Subject: Outdoor delivery robot, 60 a year

Hello,

We run parcel and navigation trials on campuses and business parks. We need a small robot that drives and steers on two wheels, works outdoors among people and carries goods in a locked bay. We expect to build 60 a year.

It carries 50 kg, in a box up to 300 long, 240 wide and 200 mm high. Loaded, it runs at 1.5 m/s, stops within 0.6 m on the level, and takes an 18 mm sill driving forward. It climbs, descends and stands on 10 degrees of dry paving, also with the power off. A charge must last 3 hours. Our fleet uses 48 V and 600 W of drive power.

It must pass a 900 mm door and turn on the spot in a 1.0 m aisle. Our van ramp holds 120 kg, so the empty robot may weigh 70 kg. The electrics need IP35. The shut door must take a 150 N lean. A stop button, or touching someone in front, must stop the robot with no software in between.

We supply these:
- a 3D lidar, 98 mm across, four M4 on a 70 mm circle; the middle of its window at least 1.1 m up
- two satellite antennas, 160 mm across, 5/8-11 thread, at least 600 mm apart
- a 7 inch display, VESA 75

Our docks have two contacts, one 35 mm above the other and midway 122 mm above ground, with an infrared beacon at 308 mm. They need a landing 100 mm long.

We aim at 9,000 euros a robot without the parts we supply, and 5,000 euros of dedicated tooling.

Our shop mills, turns, welds, cuts and folds sheet, routes, prints and paints. Local suppliers cast, forge, mould, extrude, thermoform, grind, coat and make circuit boards.

Regards,
Head of field trials

The designer's answer:

## What a loaded, tall robot asks of its wheels

I budget 60 kg empty, but take 64 kg for loads so that the estimate may grow: 114 kg laden. I estimate the laden centre of mass 510 mm up and, with the goods central on the bay's floor hatch, 5 mm ahead of the body's middle.

- Standing on 10°: 114 × 9.81 × sin 10° = 194 N. On wheels of 100 mm radius that is 9.7 N m each.
- Stopping at 2 m/s²: 228 N, 11.4 N m each, and 1.5²/(2 × 2) = 0.56 m.
- Worst single wheel: half the laden weight, 560 N.

## Keeping both tyres down

| Choice | Option | Result at the brief's limits |
|---|---|---|
| Running gear | Two wheels, one rear castor | The centre of mass is 55 mm behind the wheel line: 55/510 = 0.11 g tips it forward. Stopping takes 1.1 m |
| | Two wheels, four castors, rigid frame | Front castors on an 18 mm sill lift the tyres 18 × 245/375 = 12 mm off the ground |
| | **Two rockers and a rear cross beam** | The body stands on three pins; all six wheels follow the ground |
| Antennas | Inside the 500 mm plan | At most 481 mm apart |
| | **Overhung on opposite corners** | 687 mm apart, 786 mm wide |
| Shells | Moulded plastic | Several moulds for 60 a year, against 5,000 euros of tooling |
| | 1.5 mm steel | 1.2 m² weighs 14 kg; 64 kg becomes about 72 |
| | **2 mm aluminium** | 6.4 kg, no dedicated tool |

Each rocker carries its drive wheel 65 mm behind the pin and its castor's swivel 85 mm ahead. With 20 mm of trail, the castor touches 65 mm ahead when driving forward, so the tyre takes half the pin's load. That load grows with the payload.

Driving forward, thrust at the ground also presses the tyre down. In reverse it unloads it. The robot therefore turns round for sills, and backs only to dock or load.

## Pins, beam and steadying

The wheel stands 75 mm outboard of its rocker. 560 N gives 42 N m, taken by two bushes 22 mm apart: 1.9 kN. With half the pin's 1120 N that makes 2.5 kN on 16 × 16 mm, or 9.6 MPa. Common filled plastic bushes take 35 MPa or more at such slow swings, so plain ones on a 16 mm stainless pin suffice.

The rear beam is 50 × 12 mm aluminium. With 560 N on one castor, 158 mm from the pivot block's edge, it sees 88 N m/1200 mm³ = 74 MPa. Under the block, two 6.6 mm screw holes leave 883 mm³: 100 MPa, against a yield of 160 for 5052-H32.

Free pins would let a tall body nod and sway. A damper with a 75 N return spring rests on each rocker. Two 250 N gas springs, 105 mm from the middle, centre the beam with 26 N m. Rubber stops end all travel.

## Torque and holding

| Per wheel | Need | Available |
|---|---|---|
| Speed | 143 rpm | 143 rpm |
| Level stop | 11.4 N m | 12 rated, 30 peak |
| Start up 10° at 0.3 m/s² | 11.4 N m plus rolling drag | 12 rated, 30 peak |
| Stand on 10° without power | 9.7 N m | 12 N m spring brake |

Direct-drive hub motors need no reducer. Their drag alone cannot hold the slope, so a spring-applied brake sits inside each motor lid. Two 6004 bearings carry the hub on a fixed C45 axle. At the clamp, 560 N × 56 mm = 31 N m. Even counted as a 16 mm tube with a 10 mm bore, the axle sees 92 MPa. Doubled for the notch where the flats end, that is 184, under C45's bending fatigue strength of about 250. Flats 16 mm apart take the motor's reaction.

## Getting the sensors up and out

On the roof itself, the lidar's window would be centred 959 mm up. A mast and pedestal raise it to 1241 mm. The roof is thin plastic, so ten aluminium pillars on the ceiling plate take the mast, bracket and roof screws. Steel sleeves keep the preload of the mast, pedestal and display screws off the printed plastic.

## Bay and rain

The doorway is 272 mm wide, with 226 mm clear below the door stay's screw. A 15 mm ABS door shuts on a foam seal and two rubber buffers, which take a lean. An electric slam lock throws the door's edge out for the fingers; a pull cable opens it without power.

The shells shed rain, but the wheel slots stay open below. I therefore buy sealed electrical units, mostly IP65 or IP67.

## Materials and processes at 60 a year

| Pieces | Material | Process | What it asks of the shape |
|---|---|---|---|
| Base plate, cheeks, bridges, rim, bumper carrier | S235, 3 to 5 mm | Laser, bending, welding | Tabs locate the cheeks; pin bores are reamed after welding |
| Rockers, clamps, beam block | 6061-T6 | Milling | Work from two faces; pivot bores in a jig |
| Bell, lid, stator carrier | 6061-T6 | Turning | Running seats cut in one chucking |
| Axle | C45 | Turning, milling, grinding | Stepped seats |
| Shells, liners | 5052-H32, 2 mm | Laser, rolling or folding | Rolled corners of 70 mm radius |
| Deck, shelf, rear beam | 5052-H32, 5, 4 and 12 mm | Laser, tapping | Flat |
| Posts | 6063-T6 | Sawn profile | M8 in the core |
| Roof | ABS | Thermoforming | 3° draft; the one forming tool |
| Door, band | ABS | Routing | Flat sheet |
| Mast, pedestal | ASA | Printing | Built upside down |
| Ledges, brackets, port well | PETG | Printing | One flat face for the bed |

Motors, brakes, castors, dampers, bearings, lock, battery and drives are bought. Each castor is rated at 100 kg against 57.

## Current, stop chain and cables

A 48 V, 10 Ah battery feeds a fuse, breaker and contactor, then two drives. The stop button and a rubber safety edge round the front act on a safety relay. At once it takes the drives' torque off, opens the contactor and sets the brakes. If it only ordered the drives' quick stop, their software would govern the first second.

Each motor's leads leave through the axle as one 8 mm cable, with a free loop for the rocker's travel. Leads to the roof and the lock rise through grommets ahead of the bay liner. The charging strips stay cut off until the dock is seen and its voltage is present.

## Building and servicing

The order is weldment, posts, rockers and beam, castors, hub motors, power shelf, lower shell, deck, ring, bay, roof, then mast and antennas. The battery slides out through the front cover; the main and outlet fuses and the control board are behind the left one.

## Check against the brief

| Target | Verdict |
|---|---|
| 50 kg; box 300 × 240 × 200 | Box met: doorway 272 × 226, depth 362 mm. Load to be tested |
| 1.5 m/s | To be tested: 143 rpm gives 1.50 m/s, with nothing in hand. Worn tyres fall short, so the motor needs a faster winding |
| Stop in 0.6 m | To be tested: 0.56 m leaves 25 ms for reaction |
| 10° slope | Torque met; grip to be tested: about 0.65 needed to climb, up to 0.85 for a quick stop downhill. Across the slope 194 × 0.51 = 99 N m tips it, against 645 × 0.144 + 26 = 119 N m from front wheels and gas springs with the castors swung uphill and the goods central. Goods 41 mm off centre use this up, and the bay lets the box shift about 50, so staff must strap every load down in the middle, and the tipping test must include the shift that the strap allows |
| 18 mm sill forward | To be tested, about 0.7 grip needed |
| 3 hours | Not shown: 480 Wh/130 W = 3.7 h, with the 130 W estimated. An 8 Ah pack would give 384/130 = 2.95 h, and so does this one once age or cold takes a fifth of its charge. The draw on a real route, with slopes and scanner, must be worked out, and the pack enlarged to suit |
| 48 V, 600 W | Met: two 300 W motors |
| 900 mm door | Met: 786 mm over the antennas, whose safety edges are to stand ahead of them |
| 1.0 m aisle | Met: 905 mm swept circle, inside which those edges must stay |
| 70 kg empty | 60 kg estimated; to be weighed |
| IP35 | To be tested; rear sockets rely on push-on caps |
| 150 N on the door | To be tested |
| Stop without software | Missed at the antennas, which stand 105 mm outside the safety edge on each side; each needs one across its front, and how that is carried and wired to the relay is to be worked out. Missed too above 0.22 m/s, which is more than the safety edge absorbs and needs the scanner named below. Elsewhere the relay cuts the drives and sets the brakes at once: 240 N stops 114 kg in 0.534 m, which leaves 0.066/1.5 = 44 ms of the 0.6 m for relay and brakes to act, to be tested laden and empty, with the contact force |
| Lidar, antennas, display | Met: 1241 mm up, 687 mm apart, interfaces fit |
| Dock | Met: strips 35 mm apart, midway at 122; eye at 308. The strips' screw holes are 104 mm apart and leave a landing of 104 − 3 = 101 mm; 96 mm apart they would leave 93 mm. The shell's window is 118 mm wide, to clear the live screws |
| 9,000 and 5,000 euros | Not costed, so parts, labour and tooling must be priced before release; served by one forming tool, cut sheet and printed covers, but the scanner named below may upset the 9,000 |

Weak spots, accepted where no change is named:
- In reverse it takes lips of 3 mm at most.
- Above 3° it is held to 0.5 m/s, because a downhill stop has only 240 − 194 = 46 N to spare.
- Wet paving is outside the rating. As it works outdoors, wet grip must be tested. Until staff confirm that the paving is dry, and again as soon as it rains, the computer keeps speed and slope within the limits that this test gives.
- The safety edge is 30 mm deep, but only its 22 mm chamber can close. If relay and brakes take the 44 ms allowed above, that absorbs at most 0.22 m/s on the level: 0.22 × 0.044 + 0.22²/(2 × 2.1) = 0.021 m, and less by the travel it needs to switch. So the sensors must slow the robot near people. These run on software, so a safety-rated outdoor scanner must stop the robot through the relay before contact, and let it drive on once the way is clear instead of waiting for the reset button. Its place, price and draw are to be worked out; the 10 Ah pack leaves it 480/3 − 130 = 30 W when new.
- A short, heavy load against the bay's front wall would use up most of the tipping margin in a quick stop. A lashing strap, screwed to the bay floor on both sides, therefore crosses the middle of the floor hatch, and staff must buckle every load, short ones too, down under it. A tipping test must still prove it.
- The whip aerial's top 15 mm stands in front of the lidar window's lower edge. A shorter aerial, or a place behind the mast, must clear the view ahead.

The model that follows has neither the antennas' safety edges nor the scanner. Both hold up its release, as do the faster winding, the battery's sizing, the whip aerial's change, the pricing, and the wet-grip and tipping tests.

design.py (build123d, millimetres) builds the pieces and their assembly, and ends with product, the parts list, where each made piece names the folder of its shop programs. Its other words: bodies: what moves as one, the first standing still; joins: how the copies of a body hold; joints: a tree, each at 0 in the pose drawn; stops: copies that meet at the end of a range; loops: pins that close a linkage; followers: pushed along until they touch; rolls: how it runs on the floor; cables: drawn only; order: each copy with the way it comes from, and how far; show: about six seconds of the product at work; along: threaded on before the wire is fixed; carries: the load of its use; yearly: how many are made in a year; spec: the ratings, loads, sizes and flows of such a product; drives: what moves each axis; tools: tool points with their payload. Part 1 of 5:

FILE: design.py
"""Two-wheel differential robot, tall navigation build. x is to its right, y forward, z up."""

import math
from functools import cache

from build123d import *


# ---- Body: levels above the ground
WIDTH, CORNER, SKIN = 500, 70, 2
HALF = WIDTH / 2
CLEARANCE, BASE_TOP, DECK_TOP = 63, 83, 377
RING_Z, BAND_Z, BAY_Z, BAY_TOP, ROOF_Z, ROOF_TOP = 420, 557, 572, 852, 854, 899
PLAY, SHEET_PLAY = 0.2, 0.8  # a side: between cut pieces, and inside rolled or bent sheet
CLEAR = {3: 3.4, 4: 4.5, 5: 5.5, 6: 6.6, 8: 9}  # clearance holes, ISO 273 medium
PITCH = {3: 0.5, 4: 0.7, 5: 0.8, 6: 1, 8: 1.25}
CORE = {3: 2.5, 4: 3.3, 5: 4.2, 6: 5, 8: 6.8}  # tap drills
PILOT = 2.8  # for 3.5 tapping screws
LARGE_WASHER = {4: (12, 4.3, 1), 5: (15, 5.3, 1), 6: (18, 6.4, 1.6)}  # ISO 7093
SUNK_HEAD = 2.24  # head of an ISO 10642 screw, in diameters
LEAD_IN = 0.5
INSERT_L, INSERT = 8, {4: (6, 7.5), 5: (7, 8.5)}  # heat-set: hole and head. The knurl, 0.4 over the hole, melts in and is left out

# ---- Shells
LUG_L, LUG_W, LUG_T, LUG_PITCH, LUG_R = 200, 22, 6, 160, 4  # welded inside the shells
LUG_LINE = HALF - SKIN - LUG_W / 2
PORT_W, PORT_H, PORT_Z = 296, 86, 213
BUTTON_Z, BUTTON_PITCH, BUTTON_D, SMALL_BUTTON_D = 360, 50, 19, 16
BUZZER_X, POWER_X, RESET_X, STOP_X = ((k - 1.5) * BUTTON_PITCH for k in range(4))
DOCK_EYE_Z = 308
PANEL_PLAY = 0.3  # round a barrel in its panel hole
CHARGE_W, CHARGE_H, CHARGE_T, CHARGE_R, CHARGE_Z = 146, 64, 6, 5, 122
CHARGE_SCREWS = (132, 30)
CHARGE_WINDOW = (118, 50, 5)  # keeps the live screws off the shell
STRIP_LEAD_X, STRIP_LEAD_D = 24, 6  # each lead is soldered to the back of its strip
STRIP_L, STRIP_W, STRIP_T, STRIP_PITCH, STRIP_SUNK, STRIP_SCREWS = 112, 8, 5, 35, 4, 104  # the dock lands between the screws
SONAR_W, SONAR_H, SONAR_LIP, SONAR_Z = 52, 28, 3, 459
CLINCH = {3: (4.2, 6.3, 1.5), 4: (5.4, 7.9, 2), 5: (6.4, 8.7, 2)}  # shank, body, height
BAND_INSET, BAND_W, BAND_LAP, BAND_SCREWS, BAND_RELIEF = 4, 24, 4, (468, 300), 6
BAND_SEAL = 3  # foam, squeezed to 2 between band and ring
SERVICE_W, SERVICE_H, SERVICE_R, SERVICE_Z, SERVICE_LAP = 300, 150, 10, 310, 16  # at the front for battery and drives, on the left for fuses and board
FOAM_T, FOAM_SET = 3, 2  # closed-cell gaskets, free and as squeezed
WHEEL_NOTCH = (132, 42)  # in the front wall behind the ledge, where a front castor swings through
BAY_SEAM = -165  # between the bay's sides and its rear corners

# ---- Port well
WELL_RIM, WELL_FLANGE, WELL_DEPTH, WELL_PROUD = 10, 10, 18, 1
PANEL_Y = -HALF + SKIN + WELL_DEPTH
PANEL_SCREWS = (PORT_W - 2, PORT_H - 2)
BREAKER_X, BREAKER_W, BREAKER_H, BREAKER_SCREWS, BREAKER_DEPTH = -82, 36, 45, 55, 45
SOCKET_X, SOCKET_Z, SOCKET_D = (-36, -6, 24, 54), 5, 16  # GX16
GAUGE_X, GAUGE_W, GAUGE_H = 100, 45, 24
INLET_X, INLET_W, INLET_H, INLET_SCREWS = -122, 9, 17, 26  # XT60

# ---- Bumper
BUMPER_START, CARRIER_T, CARRIER_H = 15, 5, 30
CARRIER_PLAN = (253, 299, 118)  # its inner face: side, front and corner radius
EDGE_DEPTH, EDGE_H, EDGE_Z, EDGE_WALL = 30, 28, 64, 3
BUMPER_LEAD_Z = 71
LEDGE_Z, LEDGE_OUT, LEDGE_H, LEDGE_NOSE, BOND = 94, 20, 34, 5, 0.2
LEDGE_PLAN = (HALF + BOND, 284, 98)  # the edge of its flat top, likewise
LEDGE_POCKET = (86, 54, 31)  # over a front castor: radius below, radius above, height
LEDGE_LIP = 3  # in place of a feather edge

# ---- Bay
FLOOR_T = CEILING_T = 4
DOOR_W, DOOR_T, DOOR_R, DOOR_GAP, DOOR_Z, DOOR_TOP = 344, 15, 5, 2, 573, 846
DOOR_ROUND = 4  # on its outer edge, so that the hinge side keeps the whole gap as it swings past the shell
WINDOW_W, WINDOW_H, WINDOW_R, WINDOW_Z, PANE_LAP, PANE_T, PANE_GAP, PANE_TAPE = 256, 206, 8, 708, 6, 3, 0.5, 1
PIVOT, PIVOT_D, PIVOT_HOLE, PIVOT_BUSH, PIVOT_DEPTH, PIN_L = (-160, -240), 5, 5.1, 7, 25, 30
DOOR_OPEN = 95
STAY_X, STAY_OUT, STAY_Y, STAY_Z, STAY_W, STAY_T = 10, 40, -165, 820, 20, 2  # both pins lie at STAY_X: one off the door's back, one at STAY_Y
STAY_PIN, STAY_PIN_L, STAY_PLAY = 10, 3, 0.4
STAY_SHIM, WAVE_WASHER, WAVES = (16, 10.1, 0.2), (16, 10.2, 0.2), 3
WAVE_H = STAY_PIN_L - STAY_T - STAY_SHIM[2]  # shut from 1.2, it presses with 30 N: 1.5 N m of drag hold the door at any angle, and yield to the ejector's 9 N m
BLOCK_L, BLOCK_D, BLOCK_T, BLOCK_SCREWS, DOOR_PILOT = 56, 8, 8, 40, 12
HATCH_W, HATCH_L, HATCH_R, HATCH_Y, HATCH_LAP, HATCH_T, HATCH_SCREWS = 210, 260, 25, -20, 15, 3, (216, 266)  # floor opening to the deck
HATCH_Z = BAY_Z + FOAM_SET
MAT = (230, 250, 2)
LASHING, LASHING_X, LASHING_END, BUCKLE = (25, 2), 143, 151, (45, 30, 10)  # across the hatch's middle, where it holds short loads; its ends pass between the liners' heads
LINER_X, LINER_Y, LINER_L, LINER_FRONT, LINER_FLANGE, BEND_R = 172, -34, 342, 139, 22, 2
LINER_H = BAY_TOP - CEILING_T - BAY_Z
LINER_PITCH, LINER_LINE, LINER_NOTCH = 280, 15, (21, 8)  # flange screws, and the notches at the ends of the front head
SEAL_GAP, DOOR_SEAL, SEAL_X, SEAL_R = 10, (14, 14), (-150, 171), 20  # door to frame; width and free height of the seal; its outer edges
FRAME_Y, FRAME_L, FRAME_FLANGE, FRAME_OPENING, FRAME_SCREWS = DOOR_T + SEAL_GAP - HALF, 460, 18, (240, 272, 8), (184, 100)
JAMB_SEAM, JAMB_REAR, JAMB_RETURN, JAMB_H = -122, FRAME_Y + SKIN, 40, LINER_H - 12
JAMB_SCREWS = [(y, s * z) for y, z in ((-195, 77), (-140, 94), (-166, 119)) for s in (-1, 1)]  # y, and z from its middle
JAMB_WASHER, JAMB_WASHERS = (16, 4.3, 1), JAMB_SCREWS[2:]
BAY_MIDDLE = BAY_Z + LINER_H / 2

# ---- Electric slam lock: height, width and depth of each part
LATCH_X, LATCH_BODY, LATCH_SCREWS, LATCH_THREAD, BUFFER_PITCH = 148, (76, 20, 58), 64, 9, 160
STRIKE, STRIKE_SCREWS, TONGUE, TONGUE_EYE, TONGUE_SLOT = (30, 14, 2), 19, (3, 10, 22), (7, 10), (6, 18, 24)  # eye and slot leave the plastic door room to grow
BOLT, BOLT_TIP, BOLT_FACE, BOLT_BEVEL, BOLT_TRAVEL = (20, 3, 8), -3.5, 17, 7, 8  # the bevel spans the whole slot
EJECTOR_D, EJECTOR_AT, EJECTOR_L, EJECTOR_THROW = 6, -21, 52, 30  # throws the door's edge 17 clear of the shell, for the fingers
# Without power a pull cable draws the bolt back. Its knob hangs under the deck, just inside the left service cover
RELEASE_PORT, RELEASE_FERRULE, RELEASE_HOLE, RELEASE_AT = 28, (6, 10), (157, -195), (-185, -125)  # on the lock, through the bay floor, in the deck
RELEASE_STEM, RELEASE_HEX, RELEASE_ROD, RELEASE_KNOB, RELEASE_PULL = 16, (13, 4), 4, (22, 20), 10

# ---- Roof
ROOF_LIP, ROOF_BEVEL, ROOF_WALL = 8, 29, 2.5
ROOF_DRAFT, ROOF_ROUND = 3, 6  # for the forming tool
POD_FOOT, POD_TOP, CAMERA_Z, CAMERA_D, GASKET_T = 92, 56, 874, 16, 1
ROOF_SCREW, ROOF_HOLE, PILLAR_D, PILLAR_THREAD = 195, 11.5, 16, 18
PILLAR_H, PILLAR_NECK = ROOF_TOP - BAY_TOP, 10  # the neck passes the roof, so that the screws clamp metal
PILLAR_GASKET, PILLAR_SEAT = 1.5, 1.2  # a rubber washer on its shoulder, free and as squeezed
ROOF_SEAL = (0.5, 9)  # inset and width: it lies over the gap between shell and ceiling
MAST_GLAND_AT, MAST_GLAND, COAX_GLAND = (-135, 158), (22, 10), (12, 3)  # slit glands: the hole passes the plugs, the bore grips the leads
WHIP_AT, WHIP_H, WHIP_STUD = (100, 209), 322, 10

# ---- Mast, pedestal, lidar, antennas
MAST_W, MAST_TOP_W, MAST_FOOT, MAST_TOP_D, MAST_H, MAST_SHOULDER = 324, 300, 404, 116, 159, 132
MAST_TOE = 398  # the feet's feather edges are cut back to the printer's bed
MAST_LEG, MAST_BEAM = 40, 47
MAST_LEAN = math.degrees(math.atan2((MAST_FOOT - MAST_TOP_D) / 2, MAST_H))
ARCH_W, ARCH_H, ARCH_CHAMFER = 214, 165, (21, 28)  # measured up the sloping face
MAST_SCREWS, MAST_COUNTERBORE = (270, 366), 13
SLEEVE_D, SLEEVE_L = 10, 10  # takes an M6 screw's preload off the plastic
LIMITER = {4: (7, 4.3), 5: (8, 5.3)}  # plain ones do so under the washers of display and pedestal
MAST_ROOM, MAST_LID, MAST_WALL, MAST_SOLE = (290, 80), 8, 5, 173  # the left front leg is open below, as far as its sole, to lay the leads in with their plugs on
SHOULDER_PILOT = 10
SCREEN_WALL, SCREEN_UP, VESA, SCREEN_SLOT = 6, 95, 75, (88, 12, 50)
PEDESTAL_W, PEDESTAL_D, PEDESTAL_H, PEDESTAL_TOP = 260, 100, 123, 106
PEDESTAL_FACE, PEDESTAL_END, PEDESTAL_LAND = 82, 36, 14
PEDESTAL_CAP, CAP_SCREWS = 6, (92, 82)  # the metal plate under the lidar
PEDESTAL_ROOM, PEDESTAL_SCREWS, LEAD_HOLE = (84, 84), (140, 44), 24
LIDAR_D, LIDAR_BASE, LIDAR_WINDOW, LIDAR_CAP, LIDAR_PCD = 98, 25, 70, 16, 70
BRACKET_Y, BRACKET_W, BRACKET_T, BRACKET_IN, BRACKET_OUT = 142, 32, 19, 168, 336
BRACKET_TAB, BRACKET_LOW, BRACKET_GUSSET, BRACKET_UNDER = 20, 776, 33, 890
BRACKET_SCREW_X, BRACKET_SCREW_Z, COAX_X, COAX_HOLE = 187, 794, 207, 17
TAB_SUNK = 8
ANTENNA_X, ANTENNA_D, ANTENNA_RIM, ANTENNA_STUD = 313, 160, 26, 15.875  # 5/8-11 UNC survey thread
TNC_Z, TNC_SOCKET, TNC_PLUG = 9, (11, 41), (15, 34, 62)  # diameters, and reach from the antenna's axis

# ---- Chassis
BASE_T, RIM_T, RIM_INSET = 4, 3, 3
CASTOR_AT, CASTOR_H, CASTOR_D, CASTOR_TRAIL = (160, -165), 125, 100, 20  # the rear pair's treads swing 10 clear of the rim
CASTOR_PLATE, CASTOR_HOLES, CASTOR_SHEET = (77, 67), (61.5, 51.5), 2.5
POST, POST_THREAD, FRONT_POST_X, UPPER_POST_AT = 30, 24, 120, ((130, -175), (150, 120))
POST_SLOT = [(4.1, 15), (4.1, 12.8), (8.25, 12.8), (8.25, 10), (4.25, 6)]  # half of a slot 8 T-slot
DECK, DECK_T, DECK_R, PAYLOAD_X, PAYLOAD_PITCH = 400, 5, 15, 175, 50
UPPER_POST_H = BAY_Z - FLOOR_T - DECK_TOP
TRACK, TYRE_D, TYRE_W = 370, 200, 50
AXLE_Y, AXLE_Z = 60, TYRE_D / 2
WHEEL_SLOT, CLAMP_SLOT = (227, 214), (60, 74)  # from the outer cheek to x, length; from x, length
FRONT_WELL, WELL_AHEAD, REAR_WELL, REAR_WELL_AT = 154, 6, 150, (163, -163)  # a castor swings in each; as it rises, a front one moves ahead and a rear one outward
DRIVER_HOLE = 10
BASE_WINDOWS = [(CASTOR_AT[1], 52), (-52, 96)]  # y and length: they lighten and drain the plate, and a key reaches the rear beam's screws through the first
BASE_WINDOW_W, BASE_WINDOW_R = 90, 12
GROMMET_HOLE, GROMMET_BORE = 30, 24
RISERS, DECK_RISERS, SHELF_RISERS = [(-40, 195), (40, 195)], [(-40, 170), (40, 170)], [(60, -5), (-60, -5)]

# ---- Suspension
# Each rocker carries a drive wheel behind its pivot and a front castor ahead of it; a cross beam on a lengthwise pin carries both rear castors.
# The body stands on these three pins, so the tyres' load grows with the payload, and stays on twisted ground.
# With 50 kg in the bay, on dry ground, it is rated for a 10 degree slope (all six wheels stay down to 12, whichever way it stands) and an 18 sill,
# It turns round to take a sill forward: backing unloads the tyres, and is for the last stretch to dock or loading place, over lips of 3 at most.
# The computer keeps it under 1.5 m/s2 sideways, and on more than 3 degrees under 0.5 m/s and 0.3 m/s2.
ROCKER_X, ROCKER_Y, ROCKER_Z, SWIVEL_Y = 110, 125, 104, 210
TAIL, NOSE = AXLE_Y - ROCKER_Y, SWIVEL_Y - ROCKER_Y
TAIL_W, NOSE_W, ROCKER_R, BLEND_R = 38, 78, 4, 12
ROCKER_PLAN = [(TAIL - 28, TAIL_W), (30, TAIL_W), (49, NOSE_W), (NOSE + CASTOR_PLATE[1] / 2, NOSE_W)]  # along it from the pivot, width
ROCKER_TOP, ROCKER_BOSS, ROCKER_STEP = 35, (32, 16), 41  # the boss under the pivot: length and depth; where the castor's seat begins
PIN_D, PIN_FIT, PIN_FLANGE, PIN_SCREW_AT = 16, 0.05, (38, 4), 14
BUSH_D, BUSH_L, BUSH_FLANGE, BUSH_PRESS = 18, 17, 1, 0.04
CHEEK_T, CHEEK_FOOT, CHEEK_WINGS, CHEEK_KNEE, CHEEK_TIP, CHEEK_TAB = 5, (-26, 17), (TAIL - 18, NOSE + 18), 42, 60, 30  # from the pivot
END_PLAY = 0.5  # a side, between a bush's flange and its welded cheek
CHEEK_GAP = TAIL_W + 2 * (BUSH_FLANGE + END_PLAY)
FORK_W = CHEEK_GAP + 2 * CHEEK_T
BRIDGE_Z, BRIDGE_T, BRIDGE_W = 173, 5, 50
BRIDGE_TOP = BRIDGE_Z + BRIDGE_T
FRONT_POST_H = DECK_TOP - DECK_T - BRIDGE_TOP
BUFFER_H, BUFFER_TIP, BUFFER_STUD = 20, 9, 18  # one stands over each axle and each front swivel
DAMPER_AT = 55  # ahead of the pivot. Its rod rests on the rocker: its spring and oil check the body's nod from the start
STRUT_D, STRUT_PITCH, STRUT_L, STRUT_NUT = 16, 1.5, 65, (24, 8)  # dampers and gas springs are screwed down until they touch, and locked
STRUT_ROD, STRUT_OUT, STRUT_BUTTON, STRUT_STROKE = 6, 20, (10, 5), 14
BEAM_Y, BEAM_T, BEAM_W, BEAM_NECK = CASTOR_AT[1], 12, 50, 105  # its width, as far as the neck where the castors' seats begin
BEAM_TOP = CASTOR_H + BEAM_T
BEAM_BLOCK, BEAM_LIP, BEAM_SCREWS, BEAM_THREAD = (44, CASTOR_PLATE[1], 24), 3, (31, 30), 15  # the pivot block straddles the beam
BEAM_PIN_Z = BEAM_TOP + BEAM_BLOCK[2] / 2
BEAM_CHEEK_T, BEAM_CHEEK = 4, [(55, 83), (55, 115), (108, 148), (176, 155), (176, 165)]  # half its outline, by x and height above the ground
BEAM_GAP = BEAM_BLOCK[1] + 2 * (BUSH_FLANGE + END_PLAY)
BEAM_FORK_W = BEAM_GAP + 2 * BEAM_CHEEK_T
BEAM_REACH, BEAM_BRIDGE_Z = BEAM_CHEEK[-1]
BEAM_BRIDGE_TOP, BEAM_WINDOW = BEAM_BRIDGE_Z + BEAM_CHEEK_T, (160, 46, 12)
POST_H = DECK_TOP - DECK_T - BEAM_BRIDGE_TOP
GAS_SPRING_X, BEAM_BUFFER_X = 105, 132  # the springs hold the beam level up to 26 N m, which steadies the body across a slope
GROOVE_W, GROOVE_DEPTH = 20.1, 3
CLAMP_L, CLAMP_H, CLAMP_GAP, CLAMP_SCREWS, CLAMP_COUNTERBORE, CLAMP_THREAD = 54, 27, 1, (32, 22), (11, 7), 14

# ---- Hub motor, along its axle from the tyre's middle, outward
RIM_D, FLANGE_D, MAGNET_D, AIR_GAP = 160, 168, 144, 0.5
STATOR_D, STATOR_BORE, STACK, END_TURNS, TEETH, POLES = 129, 80, 28, 5, 27, 30
BEARING_D, BEARING_BORE, BEARING_W, BEARING_Z = 42, 20, 12, 22  # 6004
SEAL_D, SEAL_W, HUB_D = 35, 7, 54
BELL_FLOOR, BELL_FACE, BELL_END, BELL_ROOM = 21, 28, 38, 134
LID_FACE, LID_END, LID_BORE, LID_PCD, LID_SCREWS, LID_THREAD = -29, -47, 24, 152, 6, 11
LID_CUP, LID_ROOM, LID_FLOOR = 122, 116, -43.5  # houses the brake
AXLE_END, AXLE_FLATS, AXLE_AF, AXLE_BORE, AXLE_BORE_END = -88, ROCKER_X + (TAIL_W - TRACK) / 2, 16, 10, -10
AXLE_SEAT, AXLE_COLLAR, AXLE_SHOULDER, AXLE_WIRE_Z, AXLE_WIRE_D = 24, 30, 26, -15, 9
PRESS, CARRIER_PRESS, SLIP, TYRE_BOND = 0.01, 0.06, 0.05, 0.1
JOURNAL = BEARING_BORE - 0.015  # g6: the inner rings stand still, and slide on
SHIM_D, SHIM_T = 28, 0.5  # DIN 988, picked for 0.05 to 0.15 of end play
BUNG_D, BUNG_L, MOTOR_CABLE, PHASE_CORE = 10.6, 12, 8, 2.2  # three cores of 1.5 mm2
BEARING_SEAT = BEARING_D - 2 * PRESS  # N7, as the outer ring turns
SEAL_Z = -BEARING_Z - BEARING_W - SEAL_W - LEAD_IN
CLAMP_Z = AXLE_AF / 2 - GROOVE_DEPTH - CLAMP_GAP - CLAMP_H
ROCKER_UNDER, ROCKER_SEAT = AXLE_Z + AXLE_AF / 2 - GROOVE_DEPTH - ROCKER_Z, CASTOR_H - ROCKER_Z
TOOTH_W, COIL_AT, COIL_L = 6, 54, 14
KEY_W, KEY_H, KEY_L, KEY_SUNK, KEY_WAY, KEY_Z = 8, 7, 20, 4, 3.3, 3  # DIN 6885 A 8 x 7 x 20
HUB_Z, HUB_RECESS, HUB_LIP, HUB_HOLES = -8, 60, (84, 9), (48, 10, 4)  # holes: circle, size, count
LEAD_NOTCH = (26, 7)  # in the lip: the leads pass under the brake
BRAKE_D, BRAKE_BORE, BRAKE_L, BRAKE_PILOT, BRAKE_PCD, BRAKE_THREAD, BRAKE_COUNTERBORE = 110, 57, 20, 1, 68, 9, (8, 4.5)  # centred on the lip
BRAKE_SEAT = -STACK / 2 - HUB_LIP[1]
DISC_D, DISC_T, DISC_Z, DISC_COLLAR = 100, 5, -34.5, 78
SQUARE, SQUARE_R, SQUARE_Z = 55, 10, DISC_Z - 1  # on the lid's boss: it drives the disc, which floats on it
ENCODER_D, ENCODER_BORE, ENCODER_T, READER_AT, READER_SCREWS, READER_THREAD = 68, 54, 3, 31, 18, 9

# ---- Electrics: place, then width, length and height of each box
BATTERY_Y, BATTERY = 143, (200, 126, 72)
TRAY_T, TRAY_L, TRAY_LIP, STRAP_W, STRAP_SCREWS, PAD_T, PAD_SQUEEZE = 2, 182, 16, 110, (80, 158), 3, 1
TRAY_W, STRAP_SPAN, STRAP_H = BATTERY[0] + 2 * (TRAY_T + SHEET_PLAY), BATTERY[1] + 2 * (TRAY_T + SHEET_PLAY), BATTERY[2] + PAD_T - PAD_SQUEEZE + TRAY_T
HOOK, FINGER_SLOT = (10, 5.3, 2.5), (70, 22)  # the strap's rear foot forks round two spacers, under their washers
SHELF, SHELF_Y, SHELF_T = (444, 384), 44, 4
SPACER_AF, SPACER_L, SPACER_THREAD, LEG_AT = 10, 55, 15, (55, -112)
SHELF_Z = BRIDGE_TOP + SPACER_L
SHELF_TOP = SHELF_Z + SHELF_T
EAR, EAR_T = 12, 3  # each box has a flange at both ends in y
DRIVE_AT, DRIVE = [(180, 142), (-180, 142)], (76, 100, 32)
CONVERTER_AT, CONVERTER = (0, -75), (74, 74, 32)
CONTACTOR_AT, CONTACTOR = (170, 35), (46, 46, 55)
FUSE_AT, FUSE = (-205, 30), (22, 50, 22)
OUTLET_FUSE_AT, OUTLET_FUSE = (-177, 30), (22, 36, 22)
SAFETY_AT, SAFETY = (-140, 35), (40, 60, 32)
BUS_AT, BUS = (95, -75), (36, 76, 22)
RELAY_AT, RELAY = (140, -100), (30, 30, 32)
DIODES_AT, DIODES = (140, -35), (30, 30, 22)
BOARD_AT, BOARD, BOARD_R, BOARD_SCREWS, STANDOFF_H = (-145, -80), (120, 90, 1.6), 3, (110, 80), 10
HOOD, HOOD_WALL, HOOD_TOP, HOOD_R, HOOD_SCREWS = (140, 110, 32), 8, 3, 12, (100, 122)
HEADER_AT, HEADER, HEADER_SHROUD, HEADER_SCREWS, HEADER_SEAL = (-34, 0), (30, 46, 16), (22, 38, 30), 38, 2  # its flange seals under the hood's window
HARNESS_NOSE, HARNESS_PLUG = (18, 34, 12), (24, 40, 14)
HOOD_SEAL, HOOD_GROOVE = (4, 4), (4.4, 2.7)  # width and height: the foam is squeezed by a third
COMPUTER_AT, COMPUTER = (0, 20), (150, 130, 55)
RECEIVER_AT, RECEIVER = (120, 40), (60, 90, 26)
ROUTER_AT, ROUTER = (-120, 40), (60, 90, 26)
IMU_AT, IMU = (0, -120), (40, 40, 20)
PLUG = (10, 8, 7)
DRIVE_PLUGS = {"motor": (0, -36), "plus": (24, -14), "minus": (-24, -14), "can in": (-24, 14), "can out": (24, 14), "stop": (0, 36)}
CONVERTER_PLUGS = {"in": (24, -26), "outlet": (0, -26), "board": (-24, -26), "remote": (24, 26), "deck": (0, 26), "safety": (-24, 26)}
CONTACTOR_PLUGS = {"in": (12, -14), "right": (12, 14), "left": (-12, 14), "coil": (-12, -14)}
FUSE_PLUGS = {"in": (0, 18), "out": (0, -18)}
OUTLET_FUSE_PLUGS = {"in": (0, 11), "out": (0, -11)}
SAFETY_PLUGS = {name: (10 - k // 4 * 20, k % 4 * 15 - 22.5) for k, name in enumerate(("edge", "supply", "contactor", "right", "board", "stop", "reset", "left"))}
BUS_PLUGS = {name: (10 - k // 4 * 20, k % 4 * 20 - 30) for k, name in enumerate(("gauge", "charge", "contactor", "right", "plus", "minus", "converter", "left"))}
RELAY_PLUGS = {"plus": (8, -10), "minus": (-8, -10), "out": (8, 10), "coil": (-8, 10)}
DIODE_PLUGS = {"relay": (8, -10), "bus": (-8, -10), "inlet": (0, 10)}
COMPUTER_PLUGS = {name: (18 * k - 63, 56) for k, name in enumerate(("supply", "lidar", "display", "left", "rear", "front", "right", "can"))}
COMPUTER_PLUGS |= {name: (30 * k - 60, -56) for k, name in enumerate(("router", "imu", "network", "service", "receiver"))}
RECEIVER_PLUGS = {"right": (15, 34), "left": (-15, 34), "data": (0, -34)}
ROUTER_PLUGS = {"aerial": (0, 34), "data": (0, -34)}
IMU_PLUGS = {"data": (0, 10)}
BATTERY_PLUGS = {"plus": (-86, 3), "minus": (-86, 23), "can": (-86, -17)}
HARNESS_LEADS = {name: (5 - k // 5 * 10, k % 5 * 7 - 14) for k, name in enumerate(("dock", "supply", "relay", "computer", "sonar", "buzzer", "safety", "lock", "battery", "drives"))}

MIN = (Align.CENTER, Align.CENTER, Align.MIN)
MAX = (Align.CENTER, Align.CENTER, Align.MAX)
CUT = Mode.SUBTRACT


def grid(dx, dy, x=0, y=0):
    """The corners of a rectangle about x, y."""
    return [(x + i * dx / 2, y + j * dy / 2) for i in (1, -1) for j in (-1, 1)]


def pair(x, y):
    """A place on the right, and its twin on the left."""
    return [(x, y), (-x, y)]


def turned(points, angles):
    """The points turned about z by each angle."""
    return [tuple(round(v, 3) for v in Vector(p).rotate(Axis.Z, a))[:2] for a in angles for p in points]


def ears(at, size):
    """The screws in a box's two flanges: four for a wide box, else two."""
    span = size[1] + EAR
    return grid(size[0] - EAR, span, *at) if size[0] > 70 else [(at[0], at[1] + s * span / 2) for s in (-1, 1)]


def outline(inset=0, mode=Mode.ADD):
    """The body's plan, set in from its outer faces."""
    return RectangleRounded(WIDTH - 2 * inset, WIDTH - 2 * inset, CORNER - inset, mode=mode)


def holes(points, d):
    """Round holes in the open sketch."""
    with Locations(*points):
        Circle(d / 2, mode=CUT)


def frame(size, corner, inset, width):
    """A band round a rectangle, in the open sketch."""
    for step, mode in ((inset, Mode.ADD), (inset + width, CUT)):
        RectangleRounded(size[0] - 2 * step, size[1] - 2 * step, corner - step, mode=mode)


def tap_hole(size, depth):
    """A blind thread at the open locations, with its drilled run-out."""
    Cylinder(size / 2, depth, align=MAX, mode=CUT)
    Cylinder(CORE[size] / 2, depth + 2 * PITCH[size], align=MAX, mode=CUT)


def sleeve_seat(above):
    """A limiter's seat at the open locations: a cone, which prints without support, under a counterbore."""
    Cylinder(MAST_COUNTERBORE / 2, above, align=MIN, mode=CUT)
    Cone((SLEEVE_D + PLAY) / 2, MAST_COUNTERBORE / 2, (MAST_COUNTERBORE - SLEEVE_D - PLAY) / 2, align=MAX, mode=CUT)
    Cylinder((SLEEVE_D + PLAY) / 2, SLEEVE_L, align=MAX, mode=CUT)


def insert_outside(d):
    """A heat-set insert, from its head down."""
    body, head = (size / 2 for size in INSERT[d])
    return [(head, 0), (head, -LEAD_IN), (body, body - head - LEAD_IN), (body, -INSERT_L)]


def swing(reach, bridge, face):
    """How far a face turns until it meets the edge of a bump stop; bridge and face are heights above the pivot."""
    edge = Vector(reach + BUFFER_TIP, bridge - BUFFER_H)
    return round(math.degrees(math.atan2(edge.Y, edge.X) - math.asin(face / edge.length)), 1)


def wall(x, z, y=-HALF, side=0):
    """A place on an upright face, its z pointing out; side 0 is the rear, 90 the right."""
    return Rot(0, 0, side) * Location((x, y, z), (90, 0, 0))


# ---- Hole patterns that two pieces share
ALL_SIDES, ENDS, BASE_SIDES, BAY_SIDES, SERVICE_SIDES = (0, 90, 180, 270), (0, 180), (0, 90, 270), (90, 180, 270), (180, 270)
LUG_HOLES = [(s * LUG_PITCH / 2, -LUG_LINE) for s in (-1, 1)]
CASTORS, SWIVELS, FRONT_POSTS, LEGS = pair(*CASTOR_AT), pair(ROCKER_X, SWIVEL_Y), pair(FRONT_POST_X, ROCKER_Y), pair(*LEG_AT)
UPPER_POSTS = [p for at in UPPER_POST_AT for p in pair(*at)]
BUFFERS, BEAM_BUFFERS = grid(2 * ROCKER_X, SWIVEL_Y - AXLE_Y, 0, (SWIVEL_Y + AXLE_Y) / 2), pair(BEAM_BUFFER_X, BEAM_Y)
DAMPERS, GAS_SPRINGS = pair(ROCKER_X, ROCKER_Y + DAMPER_AT), pair(GAS_SPRING_X, BEAM_Y)
BEAM_TAPS = [p for swivel in pair(CASTOR_AT[0], 0) for p in grid(*CASTOR_HOLES, *swivel)]
BEAM_CHEEKS = [(0, BEAM_Y + s * (BEAM_GAP + BEAM_CHEEK_T) / 2) for s in (-1, 1)]
CHEEKS = [(x + dx, ROCKER_Y) for x, dx in grid(2 * ROCKER_X, CHEEK_GAP + CHEEK_T)]
STRAP_HOLES = grid(*STRAP_SCREWS, 0, BATTERY_Y)  # rear and front by turns
BUMPER_LEAD, LEAD_BUSH, LEAD_GROMMET = (0, 230), 6, (14, 10)
SHELF_HOLES = [p for box in ((DRIVE_AT[0], DRIVE), (DRIVE_AT[1], DRIVE), (CONVERTER_AT, CONVERTER), (CONTACTOR_AT, CONTACTOR), (FUSE_AT, FUSE), (OUTLET_FUSE_AT, OUTLET_FUSE),
                             (SAFETY_AT, SAFETY), (BUS_AT, BUS), (RELAY_AT, RELAY), (DIODES_AT, DIODES)) for p in ears(*box)] + grid(*HOOD_SCREWS, *BOARD_AT)
HEADER_HOLES = [(HEADER_AT[0], HEADER_AT[1] + s * HEADER_SCREWS / 2) for s in (-1, 1)]
BOARD_PATTERN = [(i * BOARD_SCREWS[0] / 2, j * BOARD_SCREWS[1] / 2) for i in (-1, 0, 1) for j in (-1, 1)]
BOARD_HOLES = [(BOARD_AT[0] + x, BOARD_AT[1] + y) for x, y in BOARD_PATTERN]
DECK_HOLES = [*ears(COMPUTER_AT, COMPUTER), *ears(RECEIVER_AT, RECEIVER), *ears(ROUTER_AT, ROUTER), *ears(IMU_AT, IMU)]
PAYLOAD_HOLES = [(s * PAYLOAD_X, k * PAYLOAD_PITCH) for s in (-1, 1) for k in range(-2, 3)]
LINER_PLACES = [Pos(LINER_X, LINER_Y, BAY_Z), Pos(-LINER_X, LINER_Y, BAY_Z) * Rot(0, 0, 180), Pos(0, LINER_FRONT, BAY_Z) * Rot(0, 0, 90)]
LINER_FEET, LINER_HEADS = ([tuple((p * Pos(x, s * LINER_PITCH / 2)).position)[:2] for p in LINER_PLACES for s in (-1, 1)] for x in (LINER_LINE, SKIN - LINER_LINE))
LID_HOLES = turned([(LID_PCD / 2, 0)], range(0, 360, 360 // LID_SCREWS))
WIRE_HOLES = turned([(HUB_HOLES[0] / 2, 0)], range(45, 360, 360 // HUB_HOLES[2]))
BRAKE_HOLES = turned([(BRAKE_PCD / 2, 0)], range(0, 360, 120))
READER_HOLES = [(-READER_AT, s * READER_SCREWS / 2) for s in (-1, 1)]
LIDAR_HOLES = turned([(LIDAR_PCD / 2, 0)], range(45, 360, 90))
UNIT_HOLES = [(x, s * span / 2) for x, span in ((BREAKER_X, BREAKER_SCREWS), (INLET_X, INLET_SCREWS)) for s in (-1, 1)]
BAND_HOLES, BAY_HOLES = grid(*BAND_SCREWS), turned(LUG_HOLES, BAY_SIDES)
HATCH_HOLES = grid(*HATCH_SCREWS, 0, HATCH_Y)
LASHING_HOLES = pair(LASHING_X, HATCH_Y)
SERVICE_HOLES = [(i * (SERVICE_W + SERVICE_LAP) / 6, j * (SERVICE_H + SERVICE_LAP) / 2) for i in (-3, -1, 1, 3) for j in (-1, 0, 1) if j or abs(i) == 3]
STRIP_LEADS = [(s * STRIP_LEAD_X, s * STRIP_PITCH / 2) for s in (1, -1)]
STAY_DOOR, STAY_CEILING = (STAY_X, -HALF + DOOR_T + STAY_OUT), (STAY_X, STAY_Y)
STAY_SPAN = round((Vector(PIVOT) + (Vector(STAY_DOOR) - Vector(PIVOT)).rotate(Axis.Z, -DOOR_OPEN) - Vector(STAY_CEILING)).length, 2)  # between the pins, door open
BLOCK_HOLES = [(-STAY_X + s * BLOCK_SCREWS / 2, STAY_Z - BLOCK_T / 2 - WINDOW_Z) for s in (-1, 1)]  # on the door's back, as is the strike
STRIKE_HOLES = [(-LATCH_X, BAY_MIDDLE - WINDOW_Z + s * STRIKE_SCREWS / 2) for s in (-1, 1)]
FRAME_HOLES = [(k * FRAME_SCREWS[1], s * FRAME_SCREWS[0]) for s in (1, -1) for k in (-1, 0, 1)]
LATCH_HOLES = [(s * LATCH_SCREWS / 2, 0) for s in (-1, 1)]
ROOF_HOLES = grid(2 * ROOF_SCREW, 2 * ROOF_SCREW)
BRACKET_HOLES = turned([(BRACKET_SCREW_X, -BRACKET_Y)], ENDS)
PILLARS = [*ROOF_HOLES, *grid(*MAST_SCREWS), *BRACKET_HOLES]
COAX_HOLES = turned([(COAX_X, -BRACKET_Y)], ENDS)
PANEL_HOLES = [(BUZZER_X, BUTTON_Z, SMALL_BUTTON_D), (POWER_X, BUTTON_Z, BUTTON_D), (RESET_X, BUTTON_Z, BUTTON_D), (STOP_X, BUTTON_Z, SMALL_BUTTON_D), (0, DOCK_EYE_Z, SMALL_BUTTON_D)]
CAMERA_PLACE = Pos(0, -HALF, ROOF_Z) * Rot(90 - ROOF_DRAFT, 0, 0) * Pos(0, CAMERA_Z - ROOF_Z, 0)
MAST_FACE = Pos(0, -MAST_FOOT / 2, 0) * Rot(90 - MAST_LEAN, 0, 0)  # the rear slope: y runs up it, z out of it
SCREEN_PLACE = Rot(0, 0, 180) * MAST_FACE * Pos(0, SCREEN_UP, SCREEN_WALL - MAST_LEG)
SHOULDER_LEAN = math.degrees(math.atan2(MAST_H - MAST_SHOULDER, (MAST_W - MAST_TOP_W) / 2))
SHOULDERS = [Location((s * (MAST_W + MAST_TOP_W) / 4, 0, (MAST_H + MAST_SHOULDER) / 2), (0, s * SHOULDER_LEAN, 0)) for s in (1, -1)]


# ---------------------------------------------------------------- shells and covers


def shell(height):
    with BuildPart() as tube:
        with BuildSketch():
            outline()
            outline(SKIN, CUT)
        extrude(amount=height)
    return tube.part


def lower_shell_openings():
    """Everything cut in the rear face, by x and height above the ground."""
    with BuildSketch() as openings:
        with Locations((0, PORT_Z)):
            RectangleRounded(PORT_W, PORT_H, 2)
        with Locations((0, CHARGE_Z)):
            RectangleRounded(*CHARGE_WINDOW)
        with Locations(*grid(*CHARGE_SCREWS, 0, CHARGE_Z)):
            Circle(CLINCH[3][0] / 2)
        for x, z, d in PANEL_HOLES:
            with Locations((x, z)):
                Circle((d + PANEL_PLAY) / 2)
    return openings.sketch


def service_openings():
    """A service opening and the seats of its nuts, about its middle"""
    with BuildSketch() as openings:
        RectangleRounded(SERVICE_W, SERVICE_H, SERVICE_R)
        with Locations(*SERVICE_HOLES):
            Circle(CLINCH[4][0] / 2)
    return openings.sketch


def wheel_notches():
    """In the front face, by x and height above its lower edge"""
    with BuildSketch() as notches:
        with Locations(*pair(ROCKER_X, 0)):
            RectangleRounded(WHEEL_NOTCH[0], 2 * WHEEL_NOTCH[1], 3)
    return notches.sketch


def make_lower_shell():
    openings = [wall(0, -BASE_TOP) * lower_shell_openings(), wall(0, 0, side=180) * wheel_notches(),
                *[wall(0, SERVICE_Z - BASE_TOP, side=a) * service_openings() for a in SERVICE_SIDES]]
    with BuildPart() as lower:
        add(shell(RING_Z - BASE_TOP))
        for sketch in openings:
            extrude(sketch, amount=-SKIN, mode=CUT)
    return lower.part


def make_service_cover():
    with BuildPart() as cover:
        with BuildSketch():
            RectangleRounded(SERVICE_W + 2 * SERVICE_LAP, SERVICE_H + 2 * SERVICE_LAP, SERVICE_R)
            holes(SERVICE_HOLES, CLEAR[4] + PANEL_PLAY)
        extrude(amount=SKIN)
    return cover.part


def make_cover_gasket():
    with BuildPart() as gasket:
        with BuildSketch():
            RectangleRounded(SERVICE_W + 2 * SERVICE_LAP, SERVICE_H + 2 * SERVICE_LAP, SERVICE_R)
            RectangleRounded(SERVICE_W, SERVICE_H, SERVICE_R, mode=CUT)
            holes(SERVICE_HOLES, CLEAR[4])
        extrude(amount=FOAM_T)
    return gasket.part


def make_ring():
    with BuildPart() as ring:
        add(shell(BAND_Z - RING_Z))
        with BuildSketch(*[Plane(wall(0, SONAR_Z - RING_Z, side=a)) for a in ALL_SIDES]):
            SlotOverall(SONAR_W - 2 * SONAR_LIP + PANEL_PLAY, SONAR_H - 2 * SONAR_LIP + PANEL_PLAY)
        extrude(amount=-SKIN, mode=CUT)
    return ring.part


def make_bay_shell():
    """The front and both sides, as far as the seams."""
    with BuildPart() as bay:
        add(shell(BAY_TOP - BAY_Z))
        split(bisect_by=Plane.XZ.offset(-BAY_SEAM), keep=Keep.BOTTOM)
        with Locations(*[wall(-BRACKET_Y, BRACKET_SCREW_Z - BAY_Z, side=a) for a in (90, 270)]):
            Hole(CLINCH[5][0] / 2, SKIN)
    return bay.part


def make_bay_corner():
    """From the seam round to the door; the left one stands on its head."""
    with BuildPart() as corner:
        add(shell(BAY_TOP - BAY_Z))
        split(bisect_by=Plane.XZ.offset(PLAY - BAY_SEAM))
        split(bisect_by=Plane.YZ.offset(DOOR_W / 2 + DOOR_GAP))
    return corner.part


def lug(hole):
    with BuildPart() as bar:
        with BuildSketch() as plan:
            Rectangle(LUG_L, LUG_W)
            fillet(plan.vertices().group_by(Axis.Y)[-1], LUG_R)
            holes([(x, 0) for x, _ in LUG_HOLES], hole)
        extrude(amount=LUG_T)
    return bar.part


def make_tapped_lug():
    return lug(4)


def make_plain_lug():
    return lug(CLEAR[4])


def make_band():
    """Hangs under the bay floor and dips into the ring."""
    with BuildPart() as band:
        with BuildSketch(Plane.XY.offset(-BAND_LAP)):
            frame((WIDTH, WIDTH), CORNER, BAND_INSET, BAND_W)
            holes(BAND_HOLES, PILOT)
            holes(BAY_HOLES, BAND_RELIEF)  # room for the tips of the bay's screws
        extrude(amount=BAY_Z - FLOOR_T - BAND_Z + BAND_LAP)
    return band.part


def make_band_seal():
    with BuildPart() as seal:
        with BuildSketch():
            frame((WIDTH, WIDTH), CORNER, BAND_INSET - BAND_SEAL, BAND_SEAL)
        extrude(amount=-BAND_LAP)
    return seal.part


def make_door():
    """Lies on its outer face: x across, y up from the window's middle, z into the bay."""
    with BuildPart() as door:
        with BuildSketch():
            with Locations((0, (DOOR_Z + DOOR_TOP) / 2 - WINDOW_Z)):
                RectangleRounded(DOOR_W, DOOR_TOP - DOOR_Z, DOOR_R)
            RectangleRounded(WINDOW_W - 2 * PANE_LAP, WINDOW_H - 2 * PANE_LAP, WINDOW_R, mode=CUT)
        extrude(amount=DOOR_T)
        fillet(door.faces().sort_by(Axis.Z)[0].outer_wire().edges(), DOOR_ROUND)
        with BuildSketch():
            RectangleRounded(WINDOW_W, WINDOW_H, WINDOW_R)
        extrude(amount=PANE_T + PANE_TAPE, mode=CUT)
        for z, turn in ((DOOR_TOP, -90), (DOOR_Z, 90)):
            with Locations(Location((-PIVOT[0], z - WINDOW_Z, PIVOT[1] + HALF), (turn, 0, 0))):
                Hole(PIVOT_HOLE / 2, PIVOT_DEPTH)
        with Locations(*[(x, y, DOOR_T) for x, y in BLOCK_HOLES + STRIKE_HOLES]):
            Hole(PILOT / 2, DOOR_PILOT)
    return door.part


def make_pane():
    with BuildPart() as pane:
        with BuildSketch():
            RectangleRounded(WINDOW_W - 2 * PANE_GAP, WINDOW_H - 2 * PANE_GAP, WINDOW_R - PANE_GAP)
        extrude(amount=PANE_T)
    return pane.part


def make_pane_tape():
    with BuildPart() as tape:
        with BuildSketch():
            frame((WINDOW_W, WINDOW_H), WINDOW_R, 0, PANE_LAP)
        extrude(amount=PANE_TAPE)
    return tape.part


def roof_room(below):
    """The room under the roof, carried on below its edge: lip, bevel and four camera pods."""
    height, lean = ROOF_TOP - ROOF_Z - ROOF_WALL, math.tan(math.radians(ROOF_DRAFT))
    slope = (ROOF_BEVEL - ROOF_LIP * lean) / (ROOF_TOP - ROOF_Z - ROOF_LIP)
    knee = ROOF_LIP - ROOF_WALL * math.tan((math.atan(slope) + math.atan(lean)) / 2)
    flank = (POD_FOOT - POD_TOP) / 2 / (ROOF_TOP - ROOF_Z)
    with BuildPart() as pods:
        for z in (-below, height):
            with BuildSketch(Plane.XY.offset(z)):
                Rectangle(POD_FOOT - 2 * (z * flank + ROOF_WALL), WIDTH - 2 * (ROOF_WALL + z * lean))
        loft(ruled=True)
    with BuildPart() as room:
        for z, step in ((-below, -below * lean), (knee, knee * lean), (height, knee * lean + (height - knee) * slope)):
            with BuildSketch(Plane.XY.offset(z)):
                outline(ROOF_WALL + step)
        loft(ruled=True)
        add(pods.part)
        add(pods.part, rotation=(0, 0, 90))
        fillet([e for e in room.edges() if e.bounding_box().max.Z > 0], ROOF_ROUND)
    return room.part


def make_roof():
    room = roof_room(1)
    with BuildPart() as roof:
        add(room)
        offset(amount=ROOF_WALL)
        split(bisect_by=Plane.XY)
        add(room, mode=CUT)
        with BuildSketch(Plane.XY.offset(ROOF_TOP - ROOF_Z)):
            for points, d in ((PILLARS, ROOF_HOLE), ([MAST_GLAND_AT], MAST_GLAND[0]), (COAX_HOLES, COAX_GLAND[0]), ([WHIP_AT], WHIP_STUD + 0.5)):
                with Locations(*points):
                    Circle(d / 2)
        extrude(amount=-2 * ROOF_WALL, mode=CUT)
        with Locations(*[Pos(0, 0, -ROOF_Z) * Rot(0, 0, a) * CAMERA_PLACE for a in ALL_SIDES]):
            Hole((CAMERA_D + 0.5) / 2, 2 * ROOF_WALL)
    return roof.part


def make_roof_seal():
    with BuildPart() as seal:
        with BuildSketch():
            frame((WIDTH, WIDTH), CORNER, *ROOF_SEAL)
        extrude(amount=FOAM_T)
    return seal.part

def make_mast():
    """An A-frame on four feet; the rear arch is open, the front one is walled to carry the display."""
    lean = math.radians(MAST_LEAN)
    inner_foot, inner_h = MAST_FOOT / 2 - MAST_LEG / math.cos(lean), MAST_H - MAST_BEAM
    inner_top = inner_foot - inner_h * math.tan(lean)
    lining = MAST_FOOT / 2 - MAST_WALL / math.cos(lean)
    channel = [(MAST_SOLE, 0), (MAST_SOLE, (lining - MAST_SOLE) / math.tan(lean)), (lining - MAST_SHOULDER * math.tan(lean), MAST_SHOULDER)]
    with BuildSketch() as arch:
        with Locations((0, -MAST_LEG)):
            Rectangle(ARCH_W, ARCH_H + MAST_LEG, align=(Align.CENTER, Align.MIN))
        for s in (-1, 1):
            corner = [(s * ARCH_W / 2, ARCH_H), (s * (ARCH_W / 2 - ARCH_CHAMFER[0]), ARCH_H), (s * ARCH_W / 2, ARCH_H - ARCH_CHAMFER[1])]
            Polygon(*corner[::s], align=None, mode=CUT)
    with BuildPart() as mast:
        with BuildSketch(Plane.YZ):
            Polygon((-MAST_FOOT / 2, 0), (-inner_foot, 0), (-inner_top, inner_h), (inner_top, inner_h), (inner_foot, 0), (MAST_FOOT / 2, 0),
                    (MAST_TOP_D / 2, MAST_H), (-MAST_TOP_D / 2, MAST_H), align=None)
        extrude(amount=MAST_W / 2, both=True)
        with BuildSketch(Plane.XZ):
            Polygon((-MAST_W / 2, 0), (MAST_W / 2, 0), (MAST_W / 2, MAST_SHOULDER), (MAST_TOP_W / 2, MAST_H), (-MAST_TOP_W / 2, MAST_H),
                    (-MAST_W / 2, MAST_SHOULDER), align=None)
        extrude(amount=MAST_TOE / 2, both=True, mode=Mode.INTERSECT)
        extrude(MAST_FACE * arch.sketch, amount=-MAST_LEG - 1, mode=CUT)
        extrude(Rot(0, 0, 180) * MAST_FACE * arch.sketch, amount=SCREEN_WALL - MAST_LEG, mode=CUT)
        with Locations((0, inner_foot + SCREEN_WALL / math.cos(lean) - (MAST_FOOT - MAST_TOE) / 2, 0)):  # the wall's feather edge is cut back like the feet's
            Box(ARCH_W, MAST_WALL, MAST_WALL, align=(Align.CENTER, Align.MIN, Align.MIN), mode=CUT)
        with BuildSketch(Plane(SCREEN_PLACE)):  # VESA 75
            with Locations(*grid(VESA, VESA)):
                Circle((LIMITER[4][0] + PLAY) / 2)
            with Locations((-SCREEN_SLOT[0], 0)):
                SlotOverall(SCREEN_SLOT[2], SCREEN_SLOT[1], rotation=90)
        extrude(amount=-SCREEN_WALL, mode=CUT)
        with BuildSketch(Plane.XY.offset(inner_h)):
            RectangleRounded(*MAST_ROOM, 8)
        extrude(amount=MAST_BEAM - MAST_LID, mode=CUT)
        with BuildSketch(Plane.YZ.offset(-(MAST_W + ARCH_W) / 4)):
            Polygon(*channel, (0, MAST_SHOULDER), (0, 0), align=None)
        extrude(amount=(MAST_W - ARCH_W) / 4 - MAST_WALL, both=True, mode=CUT)
        with Locations(*SHOULDERS):
            Hole(PILOT / 2, SHOULDER_PILOT)
        with Locations(*[(x, y, SLEEVE_L) for x, y in grid(*MAST_SCREWS)]):
            sleeve_seat(MAST_LEG)
        with BuildSketch(Plane.XY.offset(MAST_H)):
            Circle(LEAD_HOLE / 2)
            with Locations(*grid(*PEDESTAL_SCREWS)):
                Circle((LIMITER[5][0] + PLAY) / 2)
        extrude(amount=-MAST_LID, mode=CUT)
    with BuildPart() as lengthwise:  # its long side lies along x, as on the printer's bed
        add(mast.part, rotation=(0, 0, -90))
    return lengthwise.part


def pedestal_plan():
    with BuildSketch() as plan:
        Rectangle(PEDESTAL_W, PEDESTAL_END)
        Rectangle(PEDESTAL_FACE, PEDESTAL_D)
        make_hull()
    return plan.sketch


def make_pedestal():
    plan, height = pedestal_plan(), PEDESTAL_H - PEDESTAL_CAP
    seats = {d: lathed((0, 0), *insert_outside(d), (INSERT[d][0] / 2, -1.5 * INSERT_L), (0, -1.5 * INSERT_L)) for d in INSERT}
    with BuildPart() as pedestal:
        extrude(plan, amount=height, dir=(0, 0, 1))
        with BuildSketch(Plane.XZ):
            side = [(PEDESTAL_W / 2, 0), (PEDESTAL_W / 2, PEDESTAL_LAND), (PEDESTAL_TOP / 2, height)]
            Polygon(*side, *[(-x, z) for x, z in side[::-1]], align=None)
        extrude(amount=PEDESTAL_D, both=True, mode=Mode.INTERSECT)
        with BuildSketch():
            RectangleRounded(*PEDESTAL_ROOM, 10)
        extrude(amount=height, mode=CUT)
        with Locations(*[(x, y, height) for x, y in grid(*CAP_SCREWS)]):
            add(seats[4], mode=CUT)
        with Locations(*grid(*PEDESTAL_SCREWS)):
            add(seats[5], rotation=(180, 0, 0), mode=CUT)
    return pedestal.part


def make_lidar_plate():
    plan = pedestal_plan()
    with BuildPart() as plate:
        with BuildSketch():
            add(plan)
            Rectangle(PEDESTAL_TOP, 2 * PEDESTAL_D, mode=Mode.INTERSECT)
            holes([(0, 0)], LEAD_HOLE)
            holes([*LIDAR_HOLES, *grid(*CAP_SCREWS)], CLEAR[4])
        extrude(amount=PEDESTAL_CAP)
    return plate.part


def make_antenna_bracket():
    """Sits over the roof's bevel; x runs outward from the robot's middle, z from the roof's top."""
    low, under, knee, tab = BRACKET_LOW - ROOF_TOP, BRACKET_UNDER - ROOF_TOP, ROOF_Z + ROOF_LIP - ROOF_TOP, HALF + BRACKET_TAB
    with BuildPart() as bracket:
        with BuildSketch(Plane.XZ):
            Polygon((BRACKET_IN, 0), (HALF - ROOF_BEVEL + 1, 0), (HALF, knee + 1), (HALF, low), (tab, low), (tab, under - BRACKET_GUSSET),
                    (tab + BRACKET_GUSSET, under), (BRACKET_OUT, under), (BRACKET_OUT, BRACKET_T), (BRACKET_IN, BRACKET_T), align=None)
        extrude(amount=BRACKET_W / 2, both=True)
        upright = bracket.edges().filter_by(Axis.Z).group_by(Axis.X)
        fillet(upright[0] + upright[-1], BRACKET_W / 3)
        fillet(bracket.edges().filter_by(Axis.X).group_by(Axis.Z)[0], BRACKET_W / 3)
        with Locations((BRACKET_SCREW_X, 0, SLEEVE_L), Location((ANTENNA_X, 0, BRACKET_T - SLEEVE_L), (180, 0, 0))):
            sleeve_seat(BRACKET_T)
        with Locations(Location((tab, 0, BRACKET_SCREW_Z - ROOF_TOP), (0, 90, 0))):
            CounterBoreHole(CLEAR[5] / 2, MAST_COUNTERBORE / 2, TAB_SUNK, BRACKET_TAB)
        with Locations((COAX_X, 0, BRACKET_T)):
            Hole(COAX_HOLE / 2)
    return bracket.part


def front_path(plan, offset, start, end_x=None):
    """Round the front at an offset from a plan: from the right side to the left, or only as far as end_x."""
    side, front, radius = (size + offset for size in plan)
    corners = [(side, start), (side, front), (end_x, front)] if end_x is not None else [(side, start), (side, front), (-side, front), (-side, start)]
    with BuildLine() as line:
        FilletPolyline(*corners, radius=radius)
    return line.line


def nose(plan, offset, start):
    """What such a path encloses."""
    side, front, radius = (size + offset for size in plan)
    with BuildSketch() as area:
        with Locations((0, start)):
            Rectangle(2 * side, front - start, align=(Align.CENTER, Align.MIN))
        fillet(area.vertices().group_by(Axis.Y)[-1], radius)
    return area.sketch


def make_right_ledge():
    """Flares from the shell out over the bumper."""
    start = BUMPER_START + LEDGE_OUT
    path, top = front_path(LEDGE_PLAN, 0, start, PLAY), nose(LEDGE_PLAN, 0, start)
    with BuildSketch(Plane.XZ.offset(-start)) as section:
        with Locations((HALF + BOND, 0)):
            with BuildLine(mode=Mode.PRIVATE) as edge:
                Polyline((LEDGE_LIP, LEDGE_H), (0, LEDGE_H), (0, 0), (LEDGE_OUT, 0), (LEDGE_OUT, LEDGE_NOSE))
                crown = TangentArc((LEDGE_OUT, LEDGE_NOSE), (0.6 * LEDGE_OUT, 0.55 * LEDGE_H), tangent=(0, 1))
                TangentArc(crown @ 1, (LEDGE_LIP, LEDGE_H), tangent=crown % 1)
            add(Face(Wire(edge.edges())))
    with BuildPart() as ledge:
        sweep(section.sketch, path)
        revolve(section.sketch, Axis((HALF + BOND, start, 0), (0, 0, -1)), 90)
        with BuildSketch():
            add(top)
            outline(-BOND, CUT)
            split(bisect_by=Plane.YZ.offset(PLAY))
        extrude(amount=LEDGE_H)
        with Locations(SWIVELS[0]):
            Cone(*LEDGE_POCKET, align=MIN, mode=CUT)
    return ledge.part


def make_left_ledge():
    right = make_right_ledge()
    with BuildPart() as ledge:
        add(mirror(right, Plane.YZ, mode=Mode.PRIVATE))
    return ledge.part
